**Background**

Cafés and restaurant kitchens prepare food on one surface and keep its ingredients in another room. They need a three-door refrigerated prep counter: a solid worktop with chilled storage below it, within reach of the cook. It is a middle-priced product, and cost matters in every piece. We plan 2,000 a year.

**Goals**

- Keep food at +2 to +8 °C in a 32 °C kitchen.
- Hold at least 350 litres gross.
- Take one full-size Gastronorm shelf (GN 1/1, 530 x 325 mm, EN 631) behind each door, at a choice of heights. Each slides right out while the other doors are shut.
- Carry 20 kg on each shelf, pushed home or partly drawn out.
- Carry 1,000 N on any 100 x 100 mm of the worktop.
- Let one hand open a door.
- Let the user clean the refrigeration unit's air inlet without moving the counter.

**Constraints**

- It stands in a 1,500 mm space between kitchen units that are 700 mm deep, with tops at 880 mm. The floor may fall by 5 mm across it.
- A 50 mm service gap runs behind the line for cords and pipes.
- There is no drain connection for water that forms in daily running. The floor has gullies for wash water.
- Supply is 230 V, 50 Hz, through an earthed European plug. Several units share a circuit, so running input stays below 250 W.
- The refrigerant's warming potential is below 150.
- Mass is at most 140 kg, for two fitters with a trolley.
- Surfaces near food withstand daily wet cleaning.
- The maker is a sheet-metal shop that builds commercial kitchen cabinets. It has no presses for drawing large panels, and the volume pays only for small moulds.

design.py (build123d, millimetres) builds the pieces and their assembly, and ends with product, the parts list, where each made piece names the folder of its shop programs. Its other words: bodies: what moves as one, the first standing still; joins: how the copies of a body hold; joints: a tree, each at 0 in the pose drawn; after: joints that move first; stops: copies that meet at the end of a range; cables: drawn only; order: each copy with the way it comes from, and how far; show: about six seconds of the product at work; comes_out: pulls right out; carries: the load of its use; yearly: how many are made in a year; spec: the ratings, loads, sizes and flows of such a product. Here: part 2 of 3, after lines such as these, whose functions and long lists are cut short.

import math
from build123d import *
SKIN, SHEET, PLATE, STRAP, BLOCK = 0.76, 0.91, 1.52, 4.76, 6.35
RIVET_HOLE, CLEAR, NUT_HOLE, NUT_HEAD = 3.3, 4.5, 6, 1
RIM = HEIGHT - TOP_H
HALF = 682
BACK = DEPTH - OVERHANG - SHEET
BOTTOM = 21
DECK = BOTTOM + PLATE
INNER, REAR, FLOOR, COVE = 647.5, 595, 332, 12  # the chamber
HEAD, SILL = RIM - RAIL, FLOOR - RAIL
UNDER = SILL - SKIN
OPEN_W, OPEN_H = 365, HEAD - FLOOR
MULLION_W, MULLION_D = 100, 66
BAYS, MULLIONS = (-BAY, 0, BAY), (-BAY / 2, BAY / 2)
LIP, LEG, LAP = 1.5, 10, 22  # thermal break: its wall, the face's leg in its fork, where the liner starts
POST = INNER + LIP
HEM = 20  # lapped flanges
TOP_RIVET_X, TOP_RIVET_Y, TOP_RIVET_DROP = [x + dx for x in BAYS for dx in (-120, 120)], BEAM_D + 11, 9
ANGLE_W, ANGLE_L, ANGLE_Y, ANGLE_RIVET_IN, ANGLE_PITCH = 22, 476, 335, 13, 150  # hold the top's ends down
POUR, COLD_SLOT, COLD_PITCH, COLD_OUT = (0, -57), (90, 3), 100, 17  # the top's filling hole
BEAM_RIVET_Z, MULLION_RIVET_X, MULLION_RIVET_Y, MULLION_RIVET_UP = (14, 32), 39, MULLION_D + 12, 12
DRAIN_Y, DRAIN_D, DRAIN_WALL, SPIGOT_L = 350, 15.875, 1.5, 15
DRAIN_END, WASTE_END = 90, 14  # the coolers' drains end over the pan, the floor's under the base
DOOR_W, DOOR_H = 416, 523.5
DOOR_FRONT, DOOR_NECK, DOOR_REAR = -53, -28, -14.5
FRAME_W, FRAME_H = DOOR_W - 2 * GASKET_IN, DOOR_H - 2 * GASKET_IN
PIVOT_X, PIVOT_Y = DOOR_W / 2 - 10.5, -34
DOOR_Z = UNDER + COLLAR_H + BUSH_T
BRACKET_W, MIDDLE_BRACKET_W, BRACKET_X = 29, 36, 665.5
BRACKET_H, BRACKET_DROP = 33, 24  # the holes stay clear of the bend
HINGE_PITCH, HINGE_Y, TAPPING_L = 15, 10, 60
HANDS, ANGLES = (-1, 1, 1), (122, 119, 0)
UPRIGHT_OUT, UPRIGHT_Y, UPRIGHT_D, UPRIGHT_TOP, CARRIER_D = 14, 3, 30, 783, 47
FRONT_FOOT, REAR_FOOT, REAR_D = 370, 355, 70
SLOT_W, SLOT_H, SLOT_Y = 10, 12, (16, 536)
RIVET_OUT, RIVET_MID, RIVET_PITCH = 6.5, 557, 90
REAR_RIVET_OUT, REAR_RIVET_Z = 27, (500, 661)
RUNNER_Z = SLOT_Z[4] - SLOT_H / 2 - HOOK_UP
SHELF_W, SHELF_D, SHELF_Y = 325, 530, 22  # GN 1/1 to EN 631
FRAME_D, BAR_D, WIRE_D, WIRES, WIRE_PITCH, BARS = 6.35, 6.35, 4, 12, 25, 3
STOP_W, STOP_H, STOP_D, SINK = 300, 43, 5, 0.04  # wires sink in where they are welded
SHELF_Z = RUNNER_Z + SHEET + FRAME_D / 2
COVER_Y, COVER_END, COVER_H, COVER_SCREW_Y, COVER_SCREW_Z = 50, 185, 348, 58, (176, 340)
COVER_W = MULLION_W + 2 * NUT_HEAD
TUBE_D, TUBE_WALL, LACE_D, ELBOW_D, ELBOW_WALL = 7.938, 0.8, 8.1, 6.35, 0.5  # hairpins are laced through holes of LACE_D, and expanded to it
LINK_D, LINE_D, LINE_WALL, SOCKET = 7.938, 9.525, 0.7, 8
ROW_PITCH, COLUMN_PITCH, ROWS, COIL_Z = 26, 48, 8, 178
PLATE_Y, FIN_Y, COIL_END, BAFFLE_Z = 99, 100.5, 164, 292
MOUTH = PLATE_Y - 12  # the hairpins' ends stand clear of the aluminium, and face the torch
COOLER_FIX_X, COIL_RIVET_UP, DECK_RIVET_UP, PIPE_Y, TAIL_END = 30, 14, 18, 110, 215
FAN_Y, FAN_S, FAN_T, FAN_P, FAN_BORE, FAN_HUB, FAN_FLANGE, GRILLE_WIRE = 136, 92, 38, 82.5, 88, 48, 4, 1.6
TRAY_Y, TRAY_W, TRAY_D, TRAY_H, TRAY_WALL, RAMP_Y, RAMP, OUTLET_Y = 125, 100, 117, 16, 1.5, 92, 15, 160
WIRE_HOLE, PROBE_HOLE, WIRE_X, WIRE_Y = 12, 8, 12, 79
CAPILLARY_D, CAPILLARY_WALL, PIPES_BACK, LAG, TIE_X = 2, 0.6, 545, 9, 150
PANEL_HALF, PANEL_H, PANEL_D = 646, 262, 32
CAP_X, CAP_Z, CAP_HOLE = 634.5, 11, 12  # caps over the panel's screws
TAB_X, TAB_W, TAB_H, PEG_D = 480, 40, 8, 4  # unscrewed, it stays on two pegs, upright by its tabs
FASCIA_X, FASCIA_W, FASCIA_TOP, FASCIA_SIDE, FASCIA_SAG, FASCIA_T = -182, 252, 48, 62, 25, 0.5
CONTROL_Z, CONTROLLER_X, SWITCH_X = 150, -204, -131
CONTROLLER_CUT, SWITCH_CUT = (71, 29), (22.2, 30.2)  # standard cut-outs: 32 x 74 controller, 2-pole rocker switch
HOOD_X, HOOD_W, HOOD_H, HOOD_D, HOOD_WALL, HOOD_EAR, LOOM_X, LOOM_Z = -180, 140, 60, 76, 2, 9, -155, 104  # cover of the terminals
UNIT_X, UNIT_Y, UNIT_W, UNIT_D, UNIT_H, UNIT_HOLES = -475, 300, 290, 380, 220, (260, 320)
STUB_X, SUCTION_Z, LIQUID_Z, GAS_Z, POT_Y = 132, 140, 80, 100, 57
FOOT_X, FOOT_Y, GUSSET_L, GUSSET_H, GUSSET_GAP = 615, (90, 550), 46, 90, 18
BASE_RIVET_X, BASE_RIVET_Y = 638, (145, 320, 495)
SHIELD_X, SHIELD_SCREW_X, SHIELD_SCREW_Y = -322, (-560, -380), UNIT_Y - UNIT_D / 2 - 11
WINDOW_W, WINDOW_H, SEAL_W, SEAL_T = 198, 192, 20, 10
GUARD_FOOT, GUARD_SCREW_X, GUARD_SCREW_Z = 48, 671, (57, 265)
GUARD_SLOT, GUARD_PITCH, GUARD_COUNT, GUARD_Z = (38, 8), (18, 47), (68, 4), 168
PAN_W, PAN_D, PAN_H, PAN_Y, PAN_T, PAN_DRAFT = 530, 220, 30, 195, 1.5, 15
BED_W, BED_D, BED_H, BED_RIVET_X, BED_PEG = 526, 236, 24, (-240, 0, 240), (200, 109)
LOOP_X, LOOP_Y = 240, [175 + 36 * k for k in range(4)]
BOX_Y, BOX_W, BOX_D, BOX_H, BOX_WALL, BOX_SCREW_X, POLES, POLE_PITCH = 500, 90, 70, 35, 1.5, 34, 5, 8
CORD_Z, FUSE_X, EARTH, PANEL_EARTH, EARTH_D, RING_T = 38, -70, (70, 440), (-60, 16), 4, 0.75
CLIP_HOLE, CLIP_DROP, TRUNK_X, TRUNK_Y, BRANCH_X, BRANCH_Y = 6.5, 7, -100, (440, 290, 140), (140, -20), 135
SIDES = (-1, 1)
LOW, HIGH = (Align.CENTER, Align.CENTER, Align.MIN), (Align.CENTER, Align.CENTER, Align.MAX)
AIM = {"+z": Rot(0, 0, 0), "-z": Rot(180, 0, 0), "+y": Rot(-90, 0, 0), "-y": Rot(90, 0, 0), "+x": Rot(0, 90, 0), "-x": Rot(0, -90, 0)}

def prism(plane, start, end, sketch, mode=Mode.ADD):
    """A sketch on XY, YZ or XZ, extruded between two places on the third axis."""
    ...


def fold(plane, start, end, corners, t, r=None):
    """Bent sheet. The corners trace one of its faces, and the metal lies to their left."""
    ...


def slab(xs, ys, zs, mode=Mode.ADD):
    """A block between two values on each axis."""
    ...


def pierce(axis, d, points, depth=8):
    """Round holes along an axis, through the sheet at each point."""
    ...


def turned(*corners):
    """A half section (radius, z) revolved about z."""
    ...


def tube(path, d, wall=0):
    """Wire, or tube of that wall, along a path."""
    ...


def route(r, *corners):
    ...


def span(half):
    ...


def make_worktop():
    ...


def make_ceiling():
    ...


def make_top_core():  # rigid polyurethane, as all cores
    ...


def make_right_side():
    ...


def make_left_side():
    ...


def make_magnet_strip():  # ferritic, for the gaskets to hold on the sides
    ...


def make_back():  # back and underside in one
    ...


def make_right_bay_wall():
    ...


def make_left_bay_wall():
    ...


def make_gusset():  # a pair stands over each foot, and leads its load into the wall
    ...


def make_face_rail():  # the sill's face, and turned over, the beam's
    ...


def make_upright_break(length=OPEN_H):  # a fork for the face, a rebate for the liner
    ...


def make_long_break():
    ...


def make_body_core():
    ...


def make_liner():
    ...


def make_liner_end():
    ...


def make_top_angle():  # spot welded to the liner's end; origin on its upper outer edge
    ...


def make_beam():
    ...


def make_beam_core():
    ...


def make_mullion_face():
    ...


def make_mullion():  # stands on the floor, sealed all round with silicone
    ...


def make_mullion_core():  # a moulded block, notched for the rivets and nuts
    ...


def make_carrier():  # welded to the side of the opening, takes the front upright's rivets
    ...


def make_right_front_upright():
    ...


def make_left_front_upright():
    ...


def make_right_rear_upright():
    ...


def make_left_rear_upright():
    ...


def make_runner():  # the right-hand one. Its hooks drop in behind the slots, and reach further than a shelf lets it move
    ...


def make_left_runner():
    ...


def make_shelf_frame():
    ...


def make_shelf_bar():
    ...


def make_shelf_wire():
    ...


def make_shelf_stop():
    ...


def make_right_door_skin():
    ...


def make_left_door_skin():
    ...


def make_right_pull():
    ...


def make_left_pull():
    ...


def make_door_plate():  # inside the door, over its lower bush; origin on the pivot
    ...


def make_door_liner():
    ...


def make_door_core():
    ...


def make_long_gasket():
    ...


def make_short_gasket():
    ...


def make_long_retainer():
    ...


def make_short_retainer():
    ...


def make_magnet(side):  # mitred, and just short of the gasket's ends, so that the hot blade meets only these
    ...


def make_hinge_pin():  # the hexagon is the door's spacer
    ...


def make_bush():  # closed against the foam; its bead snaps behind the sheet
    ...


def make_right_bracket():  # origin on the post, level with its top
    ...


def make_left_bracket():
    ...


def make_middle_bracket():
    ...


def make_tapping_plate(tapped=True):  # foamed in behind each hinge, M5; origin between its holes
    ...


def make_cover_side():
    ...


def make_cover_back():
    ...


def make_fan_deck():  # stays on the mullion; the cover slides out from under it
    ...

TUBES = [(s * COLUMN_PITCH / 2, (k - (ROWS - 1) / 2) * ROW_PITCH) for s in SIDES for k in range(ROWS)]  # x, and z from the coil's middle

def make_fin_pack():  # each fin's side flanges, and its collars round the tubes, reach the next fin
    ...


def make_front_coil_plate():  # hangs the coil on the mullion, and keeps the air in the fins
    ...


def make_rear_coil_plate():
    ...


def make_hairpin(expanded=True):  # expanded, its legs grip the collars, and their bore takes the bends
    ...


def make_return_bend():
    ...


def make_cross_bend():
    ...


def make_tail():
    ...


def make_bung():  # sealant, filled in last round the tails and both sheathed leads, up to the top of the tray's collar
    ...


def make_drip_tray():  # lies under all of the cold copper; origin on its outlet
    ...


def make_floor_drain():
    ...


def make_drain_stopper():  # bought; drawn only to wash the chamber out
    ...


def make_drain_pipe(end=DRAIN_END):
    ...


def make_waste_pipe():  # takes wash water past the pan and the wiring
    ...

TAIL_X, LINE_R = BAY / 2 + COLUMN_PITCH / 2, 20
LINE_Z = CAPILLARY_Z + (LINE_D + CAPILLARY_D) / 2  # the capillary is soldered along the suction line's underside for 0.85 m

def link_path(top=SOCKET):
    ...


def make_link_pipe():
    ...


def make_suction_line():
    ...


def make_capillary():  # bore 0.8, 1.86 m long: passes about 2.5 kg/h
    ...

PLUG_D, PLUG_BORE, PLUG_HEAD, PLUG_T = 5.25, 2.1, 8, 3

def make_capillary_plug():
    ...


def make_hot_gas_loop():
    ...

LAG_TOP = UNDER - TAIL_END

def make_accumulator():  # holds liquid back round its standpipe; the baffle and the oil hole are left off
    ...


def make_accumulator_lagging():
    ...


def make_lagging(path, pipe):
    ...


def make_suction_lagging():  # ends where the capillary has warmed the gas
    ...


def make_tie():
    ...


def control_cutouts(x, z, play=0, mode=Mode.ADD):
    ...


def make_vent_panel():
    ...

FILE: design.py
def make_fascia():
    x, low = FASCIA_W / 2, FASCIA_TOP - FASCIA_SIDE
    with BuildPart() as fascia:
        with BuildSketch() as outline:
            with BuildLine():
                Polyline((-x, low), (-x, FASCIA_TOP), (x, FASCIA_TOP), (x, low))
                ThreePointArc((x, low), (0, low - FASCIA_SAG), (-x, low))
            make_face()
            fillet(outline.vertices(), 8)
            control_cutouts(FASCIA_X, CONTROL_Z, 1.4, Mode.SUBTRACT)
        extrude(amount=FASCIA_T)
    return fascia.part

def hood_form(inset):
    """The terminal cover's outside, or so far inside it."""
    with BuildPart() as form:
        with BuildSketch():
            RectangleRounded(HOOD_W - 2 * inset, HOOD_H - 2 * inset, 8 - inset)
        extrude(amount=HOOD_D - inset, taper=1.5)
        fillet(form.edges().group_by(Axis.Z)[-1], 4 - inset)
    return form.part


def make_terminal_cover():  # behind controller and switch; +y is down, where the wires come in
    with BuildPart() as cover:
        with BuildSketch():
            SlotOverall(HOOD_W + 4 * HOOD_EAR, 2 * HOOD_EAR)
        extrude(amount=HOOD_WALL)
        add(hood_form(0))
        add(hood_form(HOOD_WALL), mode=Mode.SUBTRACT)
        pierce("z", 6.5, [(s * (HOOD_W / 2 + HOOD_EAR), 0, 0) for s in SIDES])
        with BuildSketch(mode=Mode.PRIVATE) as notch, Locations((LOOM_X - HOOD_X, 0)):
            Trapezoid(12, 10, 85, align=(Align.CENTER, Align.MIN))
        prism(Plane.XZ, 0, HOOD_H, notch.sketch, Mode.SUBTRACT)
    return cover.part


def make_base():
    front, rear = SKIN + PANEL_D + NUT_HEAD, BACK - SKIN
    with BuildPart() as base:
        fold(Plane.YZ, *span(PANEL_HALF), [(front, CAP_Z + 12), (front, 0), (rear, 0), (rear, 48)], PLATE)
        slab(span(HALF - 1), (front + 2 * PLATE, rear - 2 * PLATE), (0, PLATE))  # reaches under the side walls
        pierce("z", 13, [(s * FOOT_X, y, 0) for s in SIDES for y in FOOT_Y])
        pierce("z", 10.5, [(UNIT_X + a * UNIT_HOLES[0] / 2, UNIT_Y + b * UNIT_HOLES[1] / 2, 0) for a in SIDES for b in SIDES])
        pierce("z", RIVET_HOLE, [(s * BASE_RIVET_X, y, 0) for s in SIDES for y in BASE_RIVET_Y])
        pierce("z", RIVET_HOLE, [(x, PAN_Y + s * (BED_D + HEM) / 2, 0) for x in BED_RIVET_X for s in SIDES])
        pierce("z", DRAIN_D + 6, [(0, DRAIN_Y, 0)])  # what is spilt on the base also leaves here
        pierce("y", PEG_D, [(s * TAB_X, front, CAP_Z) for s in SIDES])
        slab((UNIT_X - UNIT_W / 2 - 5, UNIT_X + UNIT_W / 2 + 5), (rear - PLATE, rear), (GUARD_FOOT - BOTTOM + 1, 48), Mode.SUBTRACT)  # the unit passes here
        pierce("z", NUT_HOLE, [(x, SHIELD_SCREW_Y, 0) for x in SHIELD_SCREW_X] + [(s * BOX_SCREW_X, BOX_Y, 0) for s in SIDES])
        pierce("z", EARTH_D, [(*EARTH, 0)])
        pierce("y", NUT_HOLE, [(s * CAP_X, front, CAP_Z) for s in SIDES] + [(x, rear, GUARD_SCREW_Z[0] - BOTTOM) for x in MULLIONS])
        with BuildSketch():  # more air for the condenser, from below
            with Locations((UNIT_X, 66)), GridLocations(13, 0, 18, 1):
                SlotOverall(44, 8, rotation=90)
        extrude(amount=PLATE, mode=Mode.SUBTRACT)
        with BuildSketch(Plane.XZ.offset(-rear)):  # cord bush and fuse holder: holes with two flats
            with Locations(*[(x, CORD_Z - BOTTOM) for x in (0, FUSE_X)]):
                Circle(12.7 / 2)
                Rectangle(13, 11.4, mode=Mode.INTERSECT)
        extrude(amount=PLATE, mode=Mode.SUBTRACT)
    return base.part


def make_shield():  # keeps warm air from the condenser's inlet; origin at its corner
    front, top = UNIT_Y - UNIT_D / 2, UNDER - DECK - NUT_HEAD - 0.7
    with BuildPart() as shield:
        fold(Plane.XY, 2 * SKIN, top, [(0, PANEL_D + 5 - front), (0, 0), (-PANEL_HALF - SHIELD_X, 0)], SKIN)
        slab((-SKIN, 0), (2.5 - front, PANEL_D + 5 - front), (CAP_Z + 10.5, top - TAB_H - 2.5))  # reaches into the vent panel
        fold(Plane.YZ, SHIELD_SCREW_X[0] - SHIELD_X - 15, SHIELD_SCREW_X[1] - SHIELD_X + 15, [(-HEM, 0), (0, 0), (0, HEM)], SKIN)
        pierce("z", CLEAR, [(x - SHIELD_X, SHIELD_SCREW_Y - front, 0) for x in SHIELD_SCREW_X])
        with BuildSketch(Plane.XZ):
            with Locations((UNIT_X - SHIELD_X, UNIT_H / 2 + 10 - NUT_HEAD)):
                RectangleRounded(WINDOW_W, WINDOW_H, 5)
        extrude(amount=SKIN, mode=Mode.SUBTRACT)
    return shield.part


def make_shield_seal():  # bought foam strip round the window, which the condenser squeezes from 10 to 7; it stands on the unit's plate
    with BuildPart() as seal:
        slab(span(WINDOW_W / 2 + SEAL_W), (0, SEAL_T), (10 - UNIT_H / 2, WINDOW_H / 2 + SEAL_W))
        slab(span(WINDOW_W / 2), (0, SEAL_T), (-UNIT_H, WINDOW_H / 2), Mode.SUBTRACT)
    return seal.part


def make_rear_guard():
    top = UNDER - GUARD_FOOT
    with BuildPart() as guard:
        slab(span(HALF - 2), (-SKIN, 0), (0, top - 2 * SKIN))
        fold(Plane.YZ, *span(POST - HEM - 4), [(0, top - 4), (0, top), (-15, top)], SKIN)
        pierce("y", CLEAR, [(s * GUARD_SCREW_X, 0, z - GUARD_FOOT) for s in SIDES for z in GUARD_SCREW_Z] + [(x, 0, GUARD_SCREW_Z[0] - GUARD_FOOT) for x in MULLIONS])
        with BuildSketch(Plane.XZ):
            with Locations((0, GUARD_Z - GUARD_FOOT)), GridLocations(*GUARD_PITCH, *GUARD_COUNT):
                SlotOverall(*GUARD_SLOT, rotation=90)
        extrude(amount=SKIN, mode=Mode.SUBTRACT)
    return guard.part


def pan_form(wall, margin=12):
    """The pan's inside, grown by a wall."""
    grow = wall * math.tan(math.radians(45 - PAN_DRAFT / 2))
    with BuildPart() as form:
        with BuildSketch(Plane.XY.offset(PAN_H - wall)):
            RectangleRounded(PAN_W + 2 * grow, PAN_D + 2 * grow, 30 + grow)
        extrude(amount=PAN_T - PAN_H, taper=PAN_DRAFT)
        fillet(form.edges().group_by(Axis.Z)[0], 10 + wall)
        slab(span(PAN_W / 2 + margin), span(PAN_D / 2 + margin), (PAN_H - wall, PAN_H + 20))
        fillet(form.faces().filter_by(Axis.Z).sort_by(Axis.Z)[1].inner_wires()[0].edges(), 8 - wall)
    return form.part


def make_pan_bed():  # spreads the hot gas's heat under the pan, and stiffens the base
    x, y = BED_W / 2 + SHEET, BED_D / 2 - SHEET
    with BuildPart() as bed:
        fold(Plane.YZ, *span(x - 2 * SHEET), [(-y - HEM, 0), (-y, 0), (-y, BED_H - SHEET), (y, BED_H - SHEET), (y, 0), (y + HEM, 0)], SHEET)
        fold(Plane.XZ, *span(y - 3 * SHEET), [(-x, BED_H + LEG), (-x, BED_H - SHEET), (x, BED_H - SHEET), (x, BED_H + LEG)], SHEET)
        pierce("z", RIVET_HOLE, [(x, s * (BED_D + HEM) / 2, 0) for x in BED_RIVET_X for s in SIDES])
        pierce("z", PEG_D, [(a * BED_PEG[0], b * BED_PEG[1], BED_H) for a in SIDES for b in SIDES])
    return bed.part


def make_pan():  # 3 l; the defrost water evaporates here. It stands loose between pegs, and is lifted 10 and drawn out at the front
    with BuildPart() as pan:
        add(pan_form(PAN_T))
        add(pan_form(0), mode=Mode.SUBTRACT)
    return pan.part


# ---- Bought: condensing unit, on its feet, air in at -y

def make_unit_frame():
    front, mid, fins = -UNIT_D / 2, UNIT_H / 2 + 10, UNIT_W / 2 - 40
    with BuildPart() as frame:
        slab(span(fins + 10), span(UNIT_D / 2), (18, 20))
        for s in SIDES:
            slab((s * (fins + 8), s * (fins + 10)), span(UNIT_D / 2), (0, 20))
            slab((s * (fins + 8), s * UNIT_W / 2), span(UNIT_D / 2), (0, 2))
        with GridLocations(*UNIT_HOLES, 2, 2):
            Cylinder(4.25, 10, mode=Mode.SUBTRACT)
        slab(span(fins), (front + 7, front + 88), (20, UNIT_H))  # condenser and shroud
        slab(span(fins - 1.5), (front + 68, front + 86.5), (21.5, UNIT_H - 1.5), Mode.SUBTRACT)
        with Locations((0, front + 38, mid)), GridLocations(10, 0, 20, 1):
            Box(6, 62, UNIT_H - 30, mode=Mode.SUBTRACT)
        with Locations(Pos(0, front + 100.5, mid) * AIM["+y"]):
            Cylinder(91.5, 28)
            Cylinder(90, 32, mode=Mode.SUBTRACT)
            Cylinder(3, 32)
        with Locations(*[Location((0, front + 116, mid), (0, 45 * s, 0)) for s in SIDES]):
            Box(182, 3, 14)
        with Locations(Pos(0, front + 137, mid) * AIM["+y"]):  # fan motor
            Cylinder(38, 45)
    return frame.part


def make_unit_fan():
    with BuildPart() as fan:
        with PolarLocations(0, 5), Locations(Location((51, 0, 0), (32, 0, 0))):
            Box(70, 34, 1.5)
        Cylinder(86, 40, mode=Mode.INTERSECT)
        Cylinder(24, 22)
        Cylinder(3.1, 60, mode=Mode.SUBTRACT)
    return fan.part


def make_unit_compressor():
    with BuildPart() as compressor:
        with BuildSketch(Plane((0, POT_Y, 36))):
            Ellipse(95, 75)
        extrude(amount=165)
        fillet(compressor.edges().filter_by(GeomType.ELLIPSE), 27)
        slab(span(90), (POT_Y - 70, POT_Y + 70), (33, 37))
        with Locations((0, POT_Y, 20)), GridLocations(158, 118, 2, 2):  # rubber feet
            Cylinder(10, 18, align=LOW)
        slab(span(31), (POT_Y + 61, POT_Y + 101), (110, 166))  # relay, overload protector and terminals
    return compressor.part


def make_unit_pipes():
    coil, fins, end = 38 - UNIT_D / 2, UNIT_W / 2 - 40, UNIT_D / 2
    gas_out, gas_in = LOOP_Y[-1] - UNIT_Y, LOOP_Y[0] - UNIT_Y
    with BuildPart() as pipes:
        add(tube(route(12, (95, POT_Y, GAS_Z), (120, POT_Y, GAS_Z), (120, gas_out, GAS_Z), (UNIT_W / 2, gas_out, GAS_Z)), LINK_D, LINE_WALL))  # to the hot-gas loop
        add(tube(route(12, (fins, gas_in, 200), (120, gas_in, 200), (120, gas_in, GAS_Z), (UNIT_W / 2, gas_in, GAS_Z)), LINK_D, LINE_WALL))  # and back
        add(tube(route(12, (-95, POT_Y, 150), (-120, POT_Y, 150), (-120, end - 20, 150)), 6.4))  # process tube: pinched and brazed shut after charging
        slab((-124.5, -115.5), (end - 21, end - 5), (149.2, 150.8))
        add(tube(route(12, (-fins, coil, LIQUID_Z), (-STUB_X, coil, LIQUID_Z), (-STUB_X, end, LIQUID_Z)), 6.4))
        with Locations(Pos(-STUB_X, POT_Y - 20, LIQUID_Z) * AIM["+y"]):  # filter drier
            Cylinder(10, 90)
        add(tube(route(12, (95, POT_Y, SUCTION_Z), (STUB_X, POT_Y, SUCTION_Z), (STUB_X, end, SUCTION_Z)), 8, 0.7))
        pierce("y", PLUG_BORE, [(-STUB_X, end, LIQUID_Z)], 40)  # the capillary's socket
    return pipes.part


# ---- Bought: fans and electrics

def make_fan_frame():
    with BuildPart() as frame:
        with BuildSketch(Plane.XY, Plane.XY.offset(FAN_T - FAN_FLANGE)):
            RectangleRounded(FAN_S, FAN_S, 4)
        extrude(amount=FAN_FLANGE)
        Cylinder(FAN_S / 2 - 0.2, FAN_T, align=LOW)
        Cylinder(FAN_BORE / 2, FAN_T, align=LOW, mode=Mode.SUBTRACT)
        Cylinder(FAN_HUB / 2, 3.2, align=LOW)
        with PolarLocations(34, 3, -90):
            Box(22, 4.8, 3.2, align=LOW)
        with GridLocations(FAN_P, FAN_P, 2, 2):
            Cylinder(2.15, FAN_T, align=LOW, mode=Mode.SUBTRACT)
    return frame.part


def make_fan_rotor():
    with BuildPart() as rotor:
        with PolarLocations(0, 5), Locations(Location((32, 0, FAN_T / 2 + 2), (38, 0, 0))):
            Box(26, 28, 1.2)
        Cylinder(FAN_BORE / 2 - 1.2, FAN_T, align=LOW, mode=Mode.INTERSECT)
        with Locations((0, 0, 3.6)):
            Cylinder(FAN_HUB / 2, FAN_T - 4.1, align=LOW)
    return rotor.part


def make_fan_grille():
    with BuildPart() as grille:
        with PolarLocations(0, 2, 45, 180):
            Box(FAN_P * math.sqrt(2), GRILLE_WIRE, GRILLE_WIRE, align=LOW)
        with GridLocations(FAN_P, FAN_P, 2, 2):
            Cylinder(4, GRILLE_WIRE, align=LOW)
            Cylinder(CLEAR / 2, GRILLE_WIRE, align=LOW, mode=Mode.SUBTRACT)
        with Locations((0, 0, GRILLE_WIRE + 0.4)):
            for r in range(6, 42, 7):
                Torus(r, GRILLE_WIRE / 2)
    return grille.part


def snap_wedges(x, width):
    """Sprung wedges at both ends of a case, behind the panel."""
    with BuildSketch() as wedges:
        Polygon((x - 0.3, -1.4), (x + 0.6, -3), (x - 0.3, -11), align=None)
        mirror(about=Plane.YZ)
    prism(Plane.XZ, *span(width / 2), wedges.sketch)

def make_switch_housing():
    w, l = SWITCH_CUT
    with BuildPart() as housing:
        with BuildSketch():
            RectangleRounded(32, 25, 1)
        extrude(amount=2.2)
        Box(l - 0.3, w - 0.3, 17, align=HIGH)
        snap_wedges(l / 2, 10)
        slab(span(l / 2 - 1.15), span(w / 2 - 0.85), (-5.7, 3), Mode.SUBTRACT)
        pierce("y", 1.3, [(0, 0, 1.1)], w - 0.8)
        with Locations((5, 0, -17)), GridLocations(10, 11, 2, 2):  # 6.3 mm tabs
            Box(0.8, 6.3, 9, align=HIGH)
    return housing.part


def make_switch_rocker():
    with BuildPart() as rocker:
        with BuildSketch(Plane.XZ):
            Circle(13.8)
            Polygon((0, 1.4), (-13.8, 3.3), (-13.8, -2), (13.8, -2), (13.8, 3.3), align=None, mode=Mode.INTERSECT)
        extrude(amount=10.1, both=True)
        with Locations(AIM["+y"]):
            Cylinder(0.6, 21.3)
    return rocker.part


def make_controller():
    w, h = CONTROLLER_CUT
    with BuildPart() as case:
        with BuildSketch():
            RectangleRounded(75, 34, 2)
        extrude(amount=6)
        chamfer(case.faces().sort_by(Axis.Z)[-1].edges(), 1)
        slab((-30, 12), span(10), (5.4, 6), Mode.SUBTRACT)  # display window
        with Locations((25, 0, 6)), GridLocations(9, 12, 2, 2):  # keys
            Box(7, 8, 0.8, align=LOW)
        Box(w - 0.4, h - 0.4, 52, align=HIGH)
        snap_wedges(w / 2, 14)
        slab(span(25), (-12, 0), (-60, -52))  # screw terminals
    return case.part


def make_probe():
    return turned((0, -10), (3, -10), (3, 28), (2, 30), (0, 30))


def make_fan_connector():  # socket and plug, mated
    r = WIRE_HOLE / 2 - 0.05
    return turned((0, -14), (4, -14), (r, -7), (r + 0.6, -SHEET - 0.2), (r, -SHEET - 0.2), (r, 0), (8, 0), (8, 3), (7, 3), (7, 30), (4, 36), (0, 36))


def make_loom_clip():  # origin on its stud
    with BuildPart() as clip:
        slab((-5, 12), span(5), (0, 2.4))
        with Locations(Pos(12, 0, 4.7) * AIM["+y"]):
            Cylinder(4.7, 10)
            Cylinder(3.5, 10, mode=Mode.SUBTRACT)
        pierce("z", 5.6, [(0, 0, 0)])
    return clip.part


def make_box():
    with BuildPart() as box:
        with BuildSketch():
            RectangleRounded(BOX_W, BOX_D, 5)
        extrude(amount=BOX_H)
        offset(amount=-BOX_WALL, openings=box.faces().sort_by(Axis.Z)[-1])
        pierce("z", CLEAR, [(s * BOX_SCREW_X, 0, 0) for s in SIDES])
        pierce("y", 11, [(0, s * BOX_D / 2, CORD_Z - DECK - NUT_HEAD) for s in SIDES])  # soft entries
        with Locations((0, 0, BOX_H - 4)):  # the lid's catches
            Box(20, BOX_D + 1, 1.5)
            Box(20, BOX_D - 2 * BOX_WALL, 1.5, mode=Mode.SUBTRACT)
    return box.part


def make_box_lid():
    with BuildPart() as lid:
        with BuildSketch(Plane.XY.offset(-8)):
            RectangleRounded(BOX_W + 3.2, BOX_D + 3.2, 6.6)
        extrude(amount=9.5)
        offset(amount=-1.5, openings=lid.faces().sort_by(Axis.Z)[0])
        with Locations((0, 0, -4)):
            Box(21, BOX_D + 4, 1.7, mode=Mode.SUBTRACT)
    return lid.part


def make_terminal_strip():
    with BuildPart() as strip:
        Box(POLES * POLE_PITCH - 1, 16.5, 13, align=LOW)
        with GridLocations(POLE_PITCH, 0, POLES, 1):
            pierce("y", 2.8, [(0, 0, 4)], 17)
            pierce("z", 4.2, [(0, s * 4.2, 13) for s in SIDES])
    return strip.part


def make_ring_terminal():
    with BuildPart() as terminal:
        Cylinder(4, RING_T, align=LOW)
        slab((0, 8), span(1.6), (0, RING_T))
        with Locations(Pos(7, 0, 2.15) * AIM["+x"]):
            Cylinder(2.15, 10, align=LOW)
        pierce("z", 4.3, [(0, 0, 0)])
    return terminal.part


def snap_in(inside, outside):
    """A half section with a barb and a flange, flatted for its hole in the base."""
    barb = -PLATE - 0.2
    add(turned(*inside, (5.45, -9.9), (6.85, barb), (6.25, barb), (6.25, 0), (7.85, 0), *outside))
    for s in SIDES:
        slab(span(8), (s * 5.6, s * 8), (-10, 0), Mode.SUBTRACT)


def make_cord_bush():
    with BuildPart() as bush:
        snap_in([(3.6, -9.9)], [(7.85, 6.6), (3.6, 6.6)])
    return bush.part


def make_fuse_holder():  # a screwdriver opens its cap from outside
    with BuildPart() as holder:
        snap_in([(0, -32), (5.45, -32)], [(7.85, 2), (5.5, 2), (5.5, 5), (0, 5)])
        slab(span(4), span(0.6), (3.5, 5), Mode.SUBTRACT)
        with Locations((0, 0, -32)), GridLocations(8, 0, 2, 1):  # 4.8 mm tabs
            Box(0.5, 4.8, 7, align=HIGH)
    return holder.part


def make_cable_clip():  # hangs under a sheet at z = 0
    with BuildPart() as clip:
        add(turned((0, -2.5), (6, -2.5), (6, 0), (3.15, 0), (3.15, 0.9), (3.7, 0.9), (2.2, 6), (0, 6)))
        slab(span(0.8), span(4), (0, 6), Mode.SUBTRACT)
        with Locations(Pos(0, 0, -CLIP_DROP) * AIM["+y"]):
            Cylinder(5.7, 4.8)
            Cylinder(4.5, 4.8, mode=Mode.SUBTRACT)
    return clip.part


def make_plug():  # CEE 7/7
    with BuildPart() as plug:
        add(turned((0, 0), (18.4, 0), (18.4, 17.5), (19.75, 17.5), (19.75, 21), (11, 38), (6, 38), (4.5, 62), (0, 62)))
        with GridLocations(19, 0, 2, 1):
            Cylinder(2.4, 19, align=HIGH)
    return plug.part


def make_grommet(hole, bore, flange):
    r, rim = hole / 2, hole / 2 + 2
    return turned((bore / 2, -1 - flange), (rim, -1 - flange), (rim, -1), (r, -1), (r, 0), (rim, 0), (rim, flange), (bore / 2, flange))


# ---- Bought: feet and fasteners

def make_foot():  # M10
    with BuildPart() as foot:
        add(turned((0, -14), (20, -14), (20, -9), (14, -9), (10, -7), (5, -7), (5, 39), (4, 40), (0, 40)))
        with BuildSketch():
            RegularPolygon(8.5, 6, major_radius=False)
        extrude(amount=-7)
    return foot.part


def make_rivet_nut(d, hole, head, high, neck, length):  # before its neck is folded
    r, body = d / 2, hole / 2 - 0.05
    return turned((r, -length), (body, -length), (body, 0), (head / 2, 0), (head / 2, high), (r + 0.4, high), (r + 0.4, -neck), (r, -neck))


def make_rivet(grip):  # as set; its closed end keeps water from the foam
    return turned((0, -grip - 3.2), (1.7, -grip - 3.2), (2.3, -grip - 1.3), (2.3, -grip), (1.6, -grip), (1.6, 0), (3.35, 0), (3.35, 0.45), (2.2, 1.1),
                  (1, 1.3), (1, -grip), (0, -grip))


def make_cap():
    with BuildPart() as cap:
        add(turned((0, 0), (4.9, 0), (4.9, -9.5), (5.45, -9.5), (6.3, -3.8), (5.95, -0.9), (5.95, 0), (7.75, 0), (7.75, 1.2), (0, 1.5)))
        with Locations((0, 0, -0.8)), PolarLocations(6, 4):
            Box(6, 1.5, 9, align=HIGH, mode=Mode.SUBTRACT)
    return cap.part


def make_screw(d, length, head, high):
    with BuildPart() as screw:
        add(turned((0, -length), (d / 2 - 0.5, -length), (d / 2, 0.5 - length), (d / 2, 0), (head / 2, 0), (head / 2, high / 2), (0.32 * head, high), (0, high)))
        with Locations((0, 0, high)), PolarLocations(0, 2, angular_range=180):  # cross recess
            Box(d, d / 5, high / 2, align=HIGH, mode=Mode.SUBTRACT)
    return screw.part


def make_nut(d, flats, high):
    with BuildPart() as nut:
        with BuildSketch():
            RegularPolygon(flats / 2, 6, major_radius=False)
            Circle(d / 2, mode=Mode.SUBTRACT)
        extrude(amount=high)
    return nut.part


def make_flange_nut():  # M4; the teeth under its flange are left off
    with BuildPart() as nut:
        add(make_nut(4, 7, 4.6))
        add(turned((2, 0), (5, 0), (5, 0.8), (3.4, 1.5), (2, 1.5)))
    return nut.part


def make_bolt():
    with BuildPart() as bolt:
        add(make_nut(8, 13, 5.3))
        add(turned((0, -12), (3.4, -12), (4, -11.4), (4, 5.3), (0, 5.3)))
    return bolt.part


def make_clinch_nut():  # M8; the knurl that the sheet flows into is left off
    return turned((4, -1.4), (5.25, -1.4), (5.25, 0), (8.7, 0), (8.7, 5.5), (4, 5.5))


def make_weld_stud():  # M4
    return turned((0, 0), (2.75, 0), (2.75, 0.8), (2, 0.8), (2, 9.5), (1.55, 10), (0, 10))


def make_peg():  # as the earth stud, without its thread
    return turned((0, -0.6), (3, -0.6), (3, 0), (PEG_D / 2, 0), (PEG_D / 2, 9), (1, 10), (0, 10))


def make_earth_stud():  # the ribs and groove that the sheet flows into are left off
    return turned((0, -0.6), (3, -0.6), (3, 0), (EARTH_D / 2, 0), (EARTH_D / 2, 9.5), (1.55, 10), (0, 10))


# ---- Places

def at(x, y, z, aim="+z"):
    return Pos(x, y, z) * AIM[aim]


PIVOTS = [x + hand * PIVOT_X for x, hand in zip(BAYS, HANDS)]
DOORS = [Pos(pivot, PIVOT_Y, DOOR_Z) * Rot(0, 0, hand * angle) * Pos(-hand * PIVOT_X, -PIVOT_Y, 0) for pivot, hand, angle in zip(PIVOTS, HANDS, ANGLES)]
DOOR_MIDDLES = [door * Pos(0, 0, DOOR_H / 2) for door in DOORS]
LONG_EDGES = [door * Rot(0, turn, 0) * Pos(-FRAME_W / 2, 0, 0) for door in DOOR_MIDDLES for turn in (0, 180)]
SHORT_EDGES = [door * Rot(0, turn, 0) * Pos(-FRAME_H / 2, 0, 0) for door in DOOR_MIDDLES for turn in (-90, 90)]
JAMBS = [(x + s * OPEN_W / 2, s) for x in BAYS for s in SIDES]
SHELVES = [Pos(x, SHELF_Y + SHELF_D / 2, SHELF_Z) for x in BAYS]
COOLERS = [Pos(x, 0, FLOOR) for x in MULLIONS]
COILS = [cooler * Pos(0, 0, COIL_Z) for cooler in COOLERS]
FANS = [cooler * Pos(0, FAN_Y, COVER_H - FAN_T) for cooler in COOLERS]
UNIT = Pos(UNIT_X, UNIT_Y, DECK)
UNIT_FAN = UNIT * at(0, 100 - UNIT_D / 2, UNIT_H / 2 + 10, "+y")
UNIT_BOLTS = [(UNIT_X + a * UNIT_HOLES[0] / 2, UNIT_Y + b * UNIT_HOLES[1] / 2) for a in SIDES for b in SIDES]
FEET = [(s * FOOT_X, y) for s in SIDES for y in FOOT_Y]
LINES = Pos(0, PIPE_Y, TAIL_END)
BED = Pos(0, PAN_Y, DECK)
CONTROLLER = at(CONTROLLER_X, SKIN - FASCIA_T, CONTROL_Z, "-y")
SWITCH = at(SWITCH_X, SKIN - FASCIA_T, CONTROL_Z, "-y") * Rot(0, 0, 90)
HOOD = at(HOOD_X, SKIN + SHEET, CONTROL_Z, "+y")
STUDS = [*[HOOD * Pos(s * (HOOD_W / 2 + HOOD_EAR), 0, 0) for s in SIDES], at(LOOM_X - 12, SKIN + SHEET, LOOM_Z, "+y")]  # cover, loom clip
FAN_CORNERS = [fan * Pos(a * FAN_P / 2, b * FAN_P / 2, FAN_T) for fan in FANS for a in SIDES for b in SIDES]
BOX = Pos(0, BOX_Y, DECK + NUT_HEAD)
FUSE = at(FUSE_X, BACK - SKIN, CORD_Z, "+y")
EARTHS = [at(*EARTH, DECK) * Rot(0, 0, 180), at(*EARTH, UNDER, "-z") * Rot(0, 0, 180), Pos(0, SKIN, BOTTOM) * at(*PANEL_EARTH, SHEET) * Rot(0, 0, 180),
          *[cooler * at(-COOLER_FIX_X, WIRE_Y, COVER_H, "-z") for cooler in COOLERS]]  # base, shell, vent panel, fan decks
FRAME_RIVETS = {  # by what they hold
    "mullion feet": [at(x + s * MULLION_RIVET_X, MULLION_RIVET_Y, FLOOR + SKIN) for x in MULLIONS for s in SIDES],
    "mullion heads": [at(x + s * HEM, MULLION_D, HEAD + MULLION_RIVET_UP, "+y") for x in MULLIONS for s in SIDES],
    "left of beam": [at(SKIN - INNER, TOP_RIVET_Y, HEAD + z, "+x") for z in BEAM_RIVET_Z],
    "right of beam": [at(INNER - SKIN, TOP_RIVET_Y, HEAD + z, "-x") for z in BEAM_RIVET_Z],
    "front of top": [at(x, TOP_RIVET_Y, RIM - SKIN, "-z") for x in TOP_RIVET_X]}
REAR_RIVETS = {
    "coils": [at(x + s * COOLER_FIX_X, MULLION_D + SHEET, FLOOR + BAFFLE_Z + COIL_RIVET_UP, "+y") for x in MULLIONS for s in SIDES],
    "decks": [at(x + s * COOLER_FIX_X, MULLION_D + SHEET, FLOOR + COVER_H + DECK_RIVET_UP, "+y") for x in MULLIONS for s in SIDES],
    "ends of top": [at(s * (INNER - ANGLE_RIVET_IN), ANGLE_Y + k * ANGLE_PITCH, RIM - SHEET, "-z") for s in SIDES for k in (-1, 0, 1)],
    "uprights": [at(x - s * REAR_RIVET_OUT, REAR - SHEET, z, "-y") for x, s in JAMBS for z in REAR_RIVET_Z],
    "rear of top": [at(x, BACK + SHEET, RIM - TOP_RIVET_DROP, "+y") for x in BAYS]}
NUTS = {  # each takes a screw
    "left of covers": [at(x - MULLION_W / 2, COVER_SCREW_Y, FLOOR + z, "-x") for x in MULLIONS for z in COVER_SCREW_Z],
    "right of covers": [at(x + MULLION_W / 2, COVER_SCREW_Y, FLOOR + z, "+x") for x in MULLIONS for z in COVER_SCREW_Z],
    "ends of guard": [at(s * GUARD_SCREW_X, BACK - SKIN, z, "+y") for s in SIDES for z in GUARD_SCREW_Z],
    "foot of guard": [at(x, BACK - SKIN, GUARD_SCREW_Z[0], "+y") for x in MULLIONS],
    "shield": [at(x, SHIELD_SCREW_Y, DECK) for x in SHIELD_SCREW_X],
    "box": [at(s * BOX_SCREW_X, BOX_Y, DECK) for s in SIDES],
    "panel": [at(s * CAP_X, SKIN + PANEL_D + NUT_HEAD, BOTTOM + CAP_Z, "-y") for s in SIDES]}
CLAMPED = {"box": BOX_WALL, "panel": SHEET}  # under the other screws lies one skin

if __name__ == "__main__":
    assembly = Compound(children=[
        Pos(0, 0, RIM) * make_worktop(),  # Worktop-1
        Pos(0, 0, RIM) * make_ceiling(),  # Ceiling-1
        Pos(0, 0, RIM) * make_top_core(),  # Top core-1
        Pos(-HALF, 0, BOTTOM) * make_left_side(),  # Left side-1
        Pos(HALF, 0, BOTTOM) * make_right_side(),  # Right side-1
        *[Pos(s * (POST + HALF) / 2, 0, SILL) for s in SIDES] * make_magnet_strip(),  # Magnet strip
        Pos(0, 0, UNDER) * make_back(),  # Back-1
        Pos(-POST, 0, DECK) * make_left_bay_wall(),  # Left bay wall-1
        Pos(POST, 0, DECK) * make_right_bay_wall(),  # Right bay wall-1
        *[Pos(s * (POST - SHEET), y + k * GUSSET_GAP / 2, DECK + GUSSET_H / 2) * Rot(90 - 90 * k, 90 - 90 * s, 0) for s in SIDES for y in FOOT_Y for k in SIDES] * make_gusset(),  # Gusset
        *[Pos(0, 0, SILL), Pos(0, 0, RIM) * Rot(0, 180, 0)] * make_face_rail(),  # Face rail
        *[Pos(x, 0, FLOOR if s > 0 else HEAD) * Rot(0, 90 - 90 * s, 0) for x, s in JAMBS] * make_upright_break(),  # Upright break
        *[at(-INNER, 0, FLOOR, "+x"), at(INNER, 0, HEAD, "-x")] * make_long_break(),  # Long break
        Pos(0, 0, FLOOR) * make_body_core(),  # Body core-1
        Pos(0, 0, FLOOR) * make_liner(),  # Liner-1
        *[Pos(s * (INNER + SKIN / 2), 0, FLOOR) for s in SIDES] * make_liner_end(),  # Liner end
        *[Pos(s * INNER, ANGLE_Y, RIM) * Rot(0, 0, 90 - 90 * s) for s in SIDES] * make_top_angle(),  # Top angle
        Pos(0, 0, HEAD) * make_beam(),  # Beam-1
        Pos(0, 0, HEAD) * make_beam_core(),  # Beam core-1
        *COOLERS * make_mullion_face(),  # Mullion face
        *COOLERS * make_mullion(),  # Mullion
        *COOLERS * make_mullion_core(),  # Mullion core
        *[Pos(x, 0, RIVET_MID) * Rot(0, 90 - 90 * s, 0) for x, s in JAMBS] * make_carrier(),  # Carrier
        *[Pos(x, 0, FRONT_FOOT) for x, _ in JAMBS[::2]] * make_left_front_upright(),  # Left front upright
        *[Pos(x, 0, FRONT_FOOT) for x, _ in JAMBS[1::2]] * make_right_front_upright(),  # Right front upright
        *[Pos(x, REAR, REAR_FOOT) for x, _ in JAMBS[::2]] * make_left_rear_upright(),  # Left rear upright
        *[Pos(x, REAR, REAR_FOOT) for x, _ in JAMBS[1::2]] * make_right_rear_upright(),  # Right rear upright
        *[at(x - s * RIVET_OUT, UPRIGHT_Y, RIVET_MID + k * RIVET_PITCH, "-y") for x, s in JAMBS for k in (-1, 0, 1)] * make_rivet(2 * SHEET),  # Front rivet
        *[place for places in FRAME_RIVETS.values() for place in places] * make_rivet(2 * SKIN),  # Frame rivet
        *[place for places in REAR_RIVETS.values() for place in places] * make_rivet(SKIN + SHEET),  # Rear rivet
        *[at(s * BASE_RIVET_X, y, BOTTOM, "-z") for s in SIDES for y in BASE_RIVET_Y] * make_rivet(PLATE + SHEET),  # Base rivet
        *[BED * at(x, s * (BED_D + HEM) / 2, -PLATE, "-z") for x in BED_RIVET_X for s in SIDES] * make_rivet(PLATE + SHEET),  # Base rivet
        *[Pos(x + UPRIGHT_OUT, sum(SLOT_Y) / 2, RUNNER_Z) for x, _ in JAMBS[::2]] * make_left_runner(),  # Left runner
        *[Pos(x - UPRIGHT_OUT, sum(SLOT_Y) / 2, RUNNER_Z) for x, _ in JAMBS[1::2]] * make_runner(),  # Runner
        *SHELVES * make_shelf_frame(),  # Shelf frame
        *[shelf * Pos(0, (k - (BARS - 1) / 2) * SHELF_D / (BARS + 1), (FRAME_D - BAR_D) / 2) for shelf in SHELVES for k in range(BARS)] * make_shelf_bar(),  # Shelf bar
        *[shelf * Pos((k - (WIRES - 1) / 2) * WIRE_PITCH, 0, (FRAME_D + WIRE_D) / 2 - SINK) for shelf in SHELVES for k in range(WIRES)] * make_shelf_wire(),  # Shelf wire
        *[shelf * Pos(0, (SHELF_D - FRAME_D) / 2, FRAME_D / 2) for shelf in SHELVES] * make_shelf_stop(),  # Shelf stop
        DOORS[0] * make_left_door_skin(),  # Left door skin-1
        *DOORS[1:] * make_right_door_skin(),  # Right door skin
        DOORS[0] * Pos(0, 0, DOOR_H) * make_left_pull(),  # Left pull-1
        *[door * Pos(0, 0, DOOR_H) for door in DOORS[1:]] * make_right_pull(),  # Right pull
        *[door * Pos(hand * PIVOT_X, PIVOT_Y, SKIN + PLATE / 2) * Rot(0, 90 - 90 * hand, 0) for door, hand in zip(DOORS, HANDS)] * make_door_plate(),  # Door plate
        *DOORS * make_door_core(),  # Door core
        *[door * at(0, DOOR_REAR, 0, "+y") for door in DOOR_MIDDLES] * make_door_liner(),  # Door liner
        *LONG_EDGES * make_long_retainer(),  # Long retainer
        *SHORT_EDGES * make_short_retainer(),  # Short retainer
        *LONG_EDGES * make_long_gasket(),  # Long gasket
        *SHORT_EDGES * make_short_gasket(),  # Short gasket

        *LONG_EDGES * make_magnet(FRAME_H),  # Long magnet
        *SHORT_EDGES * make_magnet(FRAME_W),  # Short magnet
        *[at(x, PIVOT_Y, z, aim) for x in PIVOTS for z, aim in ((DOOR_Z, "+z"), (DOOR_Z + DOOR_H, "-z"))] * make_bush(),  # Bush
        *[at(x, PIVOT_Y, z, aim) for x in PIVOTS for z, aim in ((UNDER, "+z"), (RIM, "-z"))] * make_hinge_pin(),  # Hinge pin
        *[at(x, PIVOT_Y, UNDER - STRAP, "-z") for x in PIVOTS] * make_nut(5, 8, 6.2),  # Pin nut
        Pos(-BRACKET_X, SKIN, UNDER) * make_left_bracket(),  # Left bracket-1
        Pos(PIVOT_X, 0, UNDER) * make_middle_bracket(),  # Middle bracket-1
        Pos(BRACKET_X, SKIN, UNDER) * make_right_bracket(),  # Right bracket-1
        *[at(s * BRACKET_X, 2 * SKIN, UNDER - BRACKET_DROP, "+y") for s in SIDES] * make_tapping_plate(),  # Tapping plate
        Pos(PIVOT_X, HINGE_Y, SILL + SKIN) * make_tapping_plate(),  # Tapping plate-3
        *[Pos(x - hand * HINGE_PITCH / 2, PIVOT_Y, RIM + SKIN) for x, hand in zip(PIVOTS, HANDS)] * make_tapping_plate(),  # Tapping plate
        *[at(a * BRACKET_X + b * HINGE_PITCH / 2, SKIN - STRAP, UNDER - BRACKET_DROP, "-y") for a in SIDES for b in SIDES] * make_screw(5, 12, 9.5, 3.7),  # Hinge screw
        *[at(PIVOT_X + s * HINGE_PITCH / 2, HINGE_Y, UNDER - STRAP, "-z") for s in SIDES] * make_screw(5, 12, 9.5, 3.7),  # Hinge screw
        *[cooler * Pos(s * (COVER_W + SKIN) / 2, 0, 0) for cooler in COOLERS for s in SIDES] * make_cover_side(),  # Cover side
        *COOLERS * make_cover_back(),  # Cover back
        *[cooler * Pos(0, 0, COVER_H) for cooler in COOLERS] * make_fan_deck(),  # Fan deck
        *FANS * make_fan_frame(),  # Fan frame
        *FANS * make_fan_rotor(),  # Fan rotor
        *[fan * Pos(0, 0, FAN_T + SHEET) for fan in FANS] * make_fan_grille(),  # Fan grille
        *[corner * Pos(0, 0, SHEET + GRILLE_WIRE) for corner in FAN_CORNERS] * make_screw(4, 12, 8, 3.1),  # Fan screw
        *[corner * at(0, 0, -FAN_FLANGE, "-z") for corner in FAN_CORNERS] * make_flange_nut(),  # Fan nut
        *[cooler * Pos(WIRE_X, WIRE_Y, BAFFLE_Z + SHEET) for cooler in COOLERS] * make_fan_connector(),  # Fan connector
        *[cooler * Pos(-WIRE_X, WIRE_Y, BAFFLE_Z + SHEET) for cooler in COOLERS] * make_grommet(WIRE_HOLE, 8, 2),  # Grommet
        *[cooler * Pos(0, WIRE_Y, COVER_H + SHEET) for cooler in COOLERS] * make_grommet(PROBE_HOLE, 5, 1.8),  # Probe grommet
        *[cooler * Pos(0, WIRE_Y, COVER_H) for cooler in COOLERS] * make_probe(),  # Probe
        *[coil * at(0, FIN_Y, 0, "+y") for coil in COILS] * make_fin_pack(),  # Fin pack
        *COILS * make_front_coil_plate(),  # Front coil plate
        *COILS * make_rear_coil_plate(),  # Rear coil plate
        *[coil * Pos(x, MOUTH, z + ROW_PITCH / 2) * Rot(0, 90, 0) for coil in COILS for x, z in TUBES[::2]] * make_hairpin(),  # Hairpin
        *[coil * Pos(x, MOUTH + SOCKET, z + ROW_PITCH / 2) * Rot(180, 90, 0) for coil in COILS for x, z in TUBES[1::2] if z < TUBES[-1][1]] * make_return_bend(),  # Return bend
        *[coil * Pos(0, MOUTH + SOCKET, TUBES[-1][1]) * Rot(180, 0, 0) for coil in COILS] * make_cross_bend(),  # Cross bend
        *[coil * Pos(x, MOUTH + SOCKET, z) for coil in COILS for x, z in TUBES[::ROWS]] * make_tail(),  # Tail
        *[Pos(x, PIPE_Y, FLOOR) for x in MULLIONS] * make_bung(),  # Bung
        *[Pos(x, OUTLET_Y, FLOOR) for x in MULLIONS] * make_drip_tray(),  # Drip tray
        *[Pos(x, OUTLET_Y, DRAIN_END) for x in MULLIONS] * make_drain_pipe(),  # Drain pipe
        Pos(0, DRAIN_Y, FLOOR) * make_floor_drain(),  # Floor drain-1
        Pos(0, DRAIN_Y, FLOOR) * make_drain_stopper(),  # Drain stopper-1
        Pos(0, DRAIN_Y, WASTE_END) * make_waste_pipe(),  # Waste pipe-1
        LINES * make_link_pipe(),  # Link pipe-1
        LINES * make_suction_line(),  # Suction line-1
        LINES * make_capillary(),  # Capillary-1
        LINES * Pos(-TAIL_X, 0, 0) * make_capillary_plug(),  # Capillary plug-1
        LINES * Pos(TAIL_X, 0, 0) * make_accumulator(),  # Accumulator-1
        LINES * Pos(TAIL_X, 0, 0) * make_accumulator_lagging(),  # Accumulator lagging-1
        LINES * make_lagging(link_path(LAG_TOP), LINK_D),  # Link lagging-1
        LINES * make_suction_lagging(),  # Suction lagging-1
        LINES * Pos(-TAIL_X, 0, 0) * make_lagging(Wire(Edge.make_line((0, 0, -PLUG_T), (0, 0, LAG_TOP))), ELBOW_D),  # Tail lagging-1
        *[LINES * Pos(s * TIE_X, 0, LINE_Z) for s in SIDES] * make_tie(),  # Tie
        Pos(0, 0, DECK) * make_hot_gas_loop(),  # Hot gas loop-1
        Pos(0, 0, BOTTOM) * make_base(),  # Base-1
        *[at(x, y, BOTTOM, "-z") for x, y in FEET] * make_rivet_nut(10, 13, 19, 2, 10, 20),  # Foot nut
        *[at(x, y, BOTTOM - 2, "-z") for x, y in FEET] * make_nut(10, 16, 5),  # Lock nut
        *[Pos(x, y, BOTTOM - 7) for x, y in FEET] * make_foot(),  # Foot
        UNIT * make_unit_frame(),  # Condenser-1
        UNIT_FAN * make_unit_fan(),  # Condenser fan-1
        UNIT * make_unit_compressor(),  # Compressor-1
        UNIT * make_unit_pipes(),  # Unit pipes-1
        *[Pos(x, y, DECK + 2) for x, y in UNIT_BOLTS] * make_bolt(),  # Unit bolt
        *[at(x, y, BOTTOM, "-z") for x, y in UNIT_BOLTS] * make_clinch_nut(),  # Unit nut
        Pos(SHIELD_X, UNIT_Y - UNIT_D / 2, DECK + NUT_HEAD) * make_shield(),  # Shield-1
        UNIT * Pos(0, -UNIT_D / 2, UNIT_H / 2 + 10) * make_shield_seal(),  # Shield seal-1
        BED * make_pan_bed(),  # Pan bed-1
        BED * Pos(0, 0, BED_H) * make_pan(),  # Pan-1
        *[BED * Pos(a * BED_PEG[0], b * BED_PEG[1], BED_H - SHEET) for a in SIDES for b in SIDES] * make_peg(),  # Peg
        *[at(s * TAB_X, SKIN + PANEL_D + NUT_HEAD + PLATE, BOTTOM + CAP_Z, "-y") for s in SIDES] * make_peg(),  # Peg
        Pos(0, BACK + NUT_HEAD, GUARD_FOOT) * make_rear_guard(),  # Rear guard-1
        Pos(0, SKIN, BOTTOM) * make_vent_panel(),  # Vent panel-1
        *[*[at(s * CAP_X, SKIN, BOTTOM + CAP_Z, "-y") for s in SIDES], at(*POUR, RIM, "-z")] * make_cap(),  # Cap
        at(FASCIA_X, SKIN, CONTROL_Z, "-y") * make_fascia(),  # Fascia-1
        CONTROLLER * make_controller(),  # Controller-1
        SWITCH * make_switch_housing(),  # Switch housing-1
        SWITCH * Pos(0, 0, 1.1) * Rot(0, -8, 0) * make_switch_rocker(),  # Switch rocker-1
        HOOD * make_terminal_cover(),  # Terminal cover-1
        STUDS[2] * make_loom_clip(),  # Loom clip-1
        *STUDS * make_weld_stud(),  # Weld stud
        *[stud * Pos(0, 0, t) for stud, t in zip(STUDS, (HOOD_WALL, HOOD_WALL, 2.4))] * make_flange_nut(),  # Stud nut
        BOX * make_box(),  # Junction box-1
        BOX * Pos(0, 0, BOX_WALL) * make_terminal_strip(),  # Terminal strip-1
        BOX * Pos(0, 0, BOX_H) * make_box_lid(),  # Box lid-1
        *[face * Pos(0, 0, -t) for face, t in zip(EARTHS, (PLATE, SKIN, SHEET, SHEET, SHEET))] * make_earth_stud(),  # Earth stud
        *EARTHS * make_ring_terminal(),  # Ring terminal
        *[face * Pos(0, 0, RING_T) for face in EARTHS] * make_flange_nut(),  # Earth nut
        *([Pos(TRUNK_X, y, UNDER) for y in TRUNK_Y] + [Pos(x, BRANCH_Y, UNDER) * Rot(0, 0, 90) for x in BRANCH_X]) * make_cable_clip(),  # Cable clip
        FUSE * make_fuse_holder(),  # Fuse holder-1
        at(0, BACK - SKIN, CORD_Z, "+y") * make_cord_bush(),  # Cord bush-1
        at(220, BACK + 60, 19.75, "-x") * make_plug(),  # Plug-1
        *[place for places in NUTS.values() for place in places] * make_rivet_nut(4, NUT_HOLE, 9, NUT_HEAD, 5.5, 10),  # Rivet nut
        *[place * Pos(0, 0, NUT_HEAD + CLAMPED.get(use, SKIN)) for use, places in NUTS.items() for place in places] * make_screw(4, 12, 8, 3.1),  # Screw
    ])


# ---- The product

def each(name, *numbers):
    return [f"{name}-{n}" for n in numbers]


def batch(name, count, k=0):
    """The k-th set of so many copies."""
    return each(name, *range(k * count + 1, (k + 1) * count + 1))


def serving(name, table, uses):
    """The copies at a table's places for these uses."""
    listed = [use for use, places in table.items() for _ in places]
    return each(name, *[n for n, use in enumerate(listed, 1) if use in uses])


def rivets(*uses):
    return serving("Frame rivet", FRAME_RIVETS, uses) + serving("Rear rivet", REAR_RIVETS, uses)


def nuts(*uses):
    return serving("Rivet nut", NUTS, uses)


def screws(*uses):
    return serving("Screw", NUTS, uses)


def put(copies, way=None, travel=30, **more):
    if isinstance(way, str):
        way = [(1 if way[0] == "+" else -1) * (way[1] == axis) for axis in "xyz"]
    return {"put": [copies] if isinstance(copies, str) else copies, **({"from": way, "travel": travel} if way else more)}


def group(name, *steps):
    return {"group": name, "steps": list(steps)}


def joined(how, copy, *others):
    return [[copy, other, how] for other in others]


def shared(how, fasteners, pieces, *others):
    """The fasteners are shared out evenly among the pieces, and each also holds the others."""
    return [join for k, one in enumerate(fasteners) for join in joined(how, one, pieces[k * len(pieces) // len(fasteners)], *others)]


def made(material, finish, *names):
    return {name: {"folder": name.lower().replace(" ", "_"), "material": material, "finish": finish} for name in names}


def bought(what, material, finish, grams, **more):
    return {"bought": what, "material": material, "finish": finish, "grams": grams, **more}


def thread(male, d, pitch, start, end):
    return [{"male": male, "d": d, "pitch": pitch, "from": [0, 0, start], "to": [0, 0, end]}]


def wire(finish, *points, d=2.4):
    ways = [(Vector(b) - Vector(a)).normalized() for a, b in zip((points[0], *points), (*points[1:], points[-1]))]
    return {"d": d, "finish": finish, "through": [["cabinet", list(p), list(way)] for p, way in zip(points, ways)]}


SKINS, PULLS = ["Left door skin-1", *each("Right door skin", 1, 2)], ["Left pull-1", *each("Right pull", 1, 2)]
BRACKETS = ["Left bracket-1", "Middle bracket-1", "Right bracket-1"]
FRONTS, REARS = ([f"{side} {place} upright-{k}" for k in (1, 2, 3) for side in ("Left", "Right")] for place in ("front", "rear"))
NAMES = ("left", "middle", "right")
WALLS, POSTS = ["Left bay wall-1", "Right bay wall-1"], batch("Mullion", 2)
LUG_PARTS, LAGGINGS = ("Ring terminal", "Earth nut"), ["Link lagging-1", "Suction lagging-1", "Tail lagging-1", "Accumulator lagging-1"]
UNIT_PARTS = ["Condenser-1", "Condenser fan-1", "Compressor-1", "Unit pipes-1"]
bodies, joins, groups = {"cabinet": []}, [], []
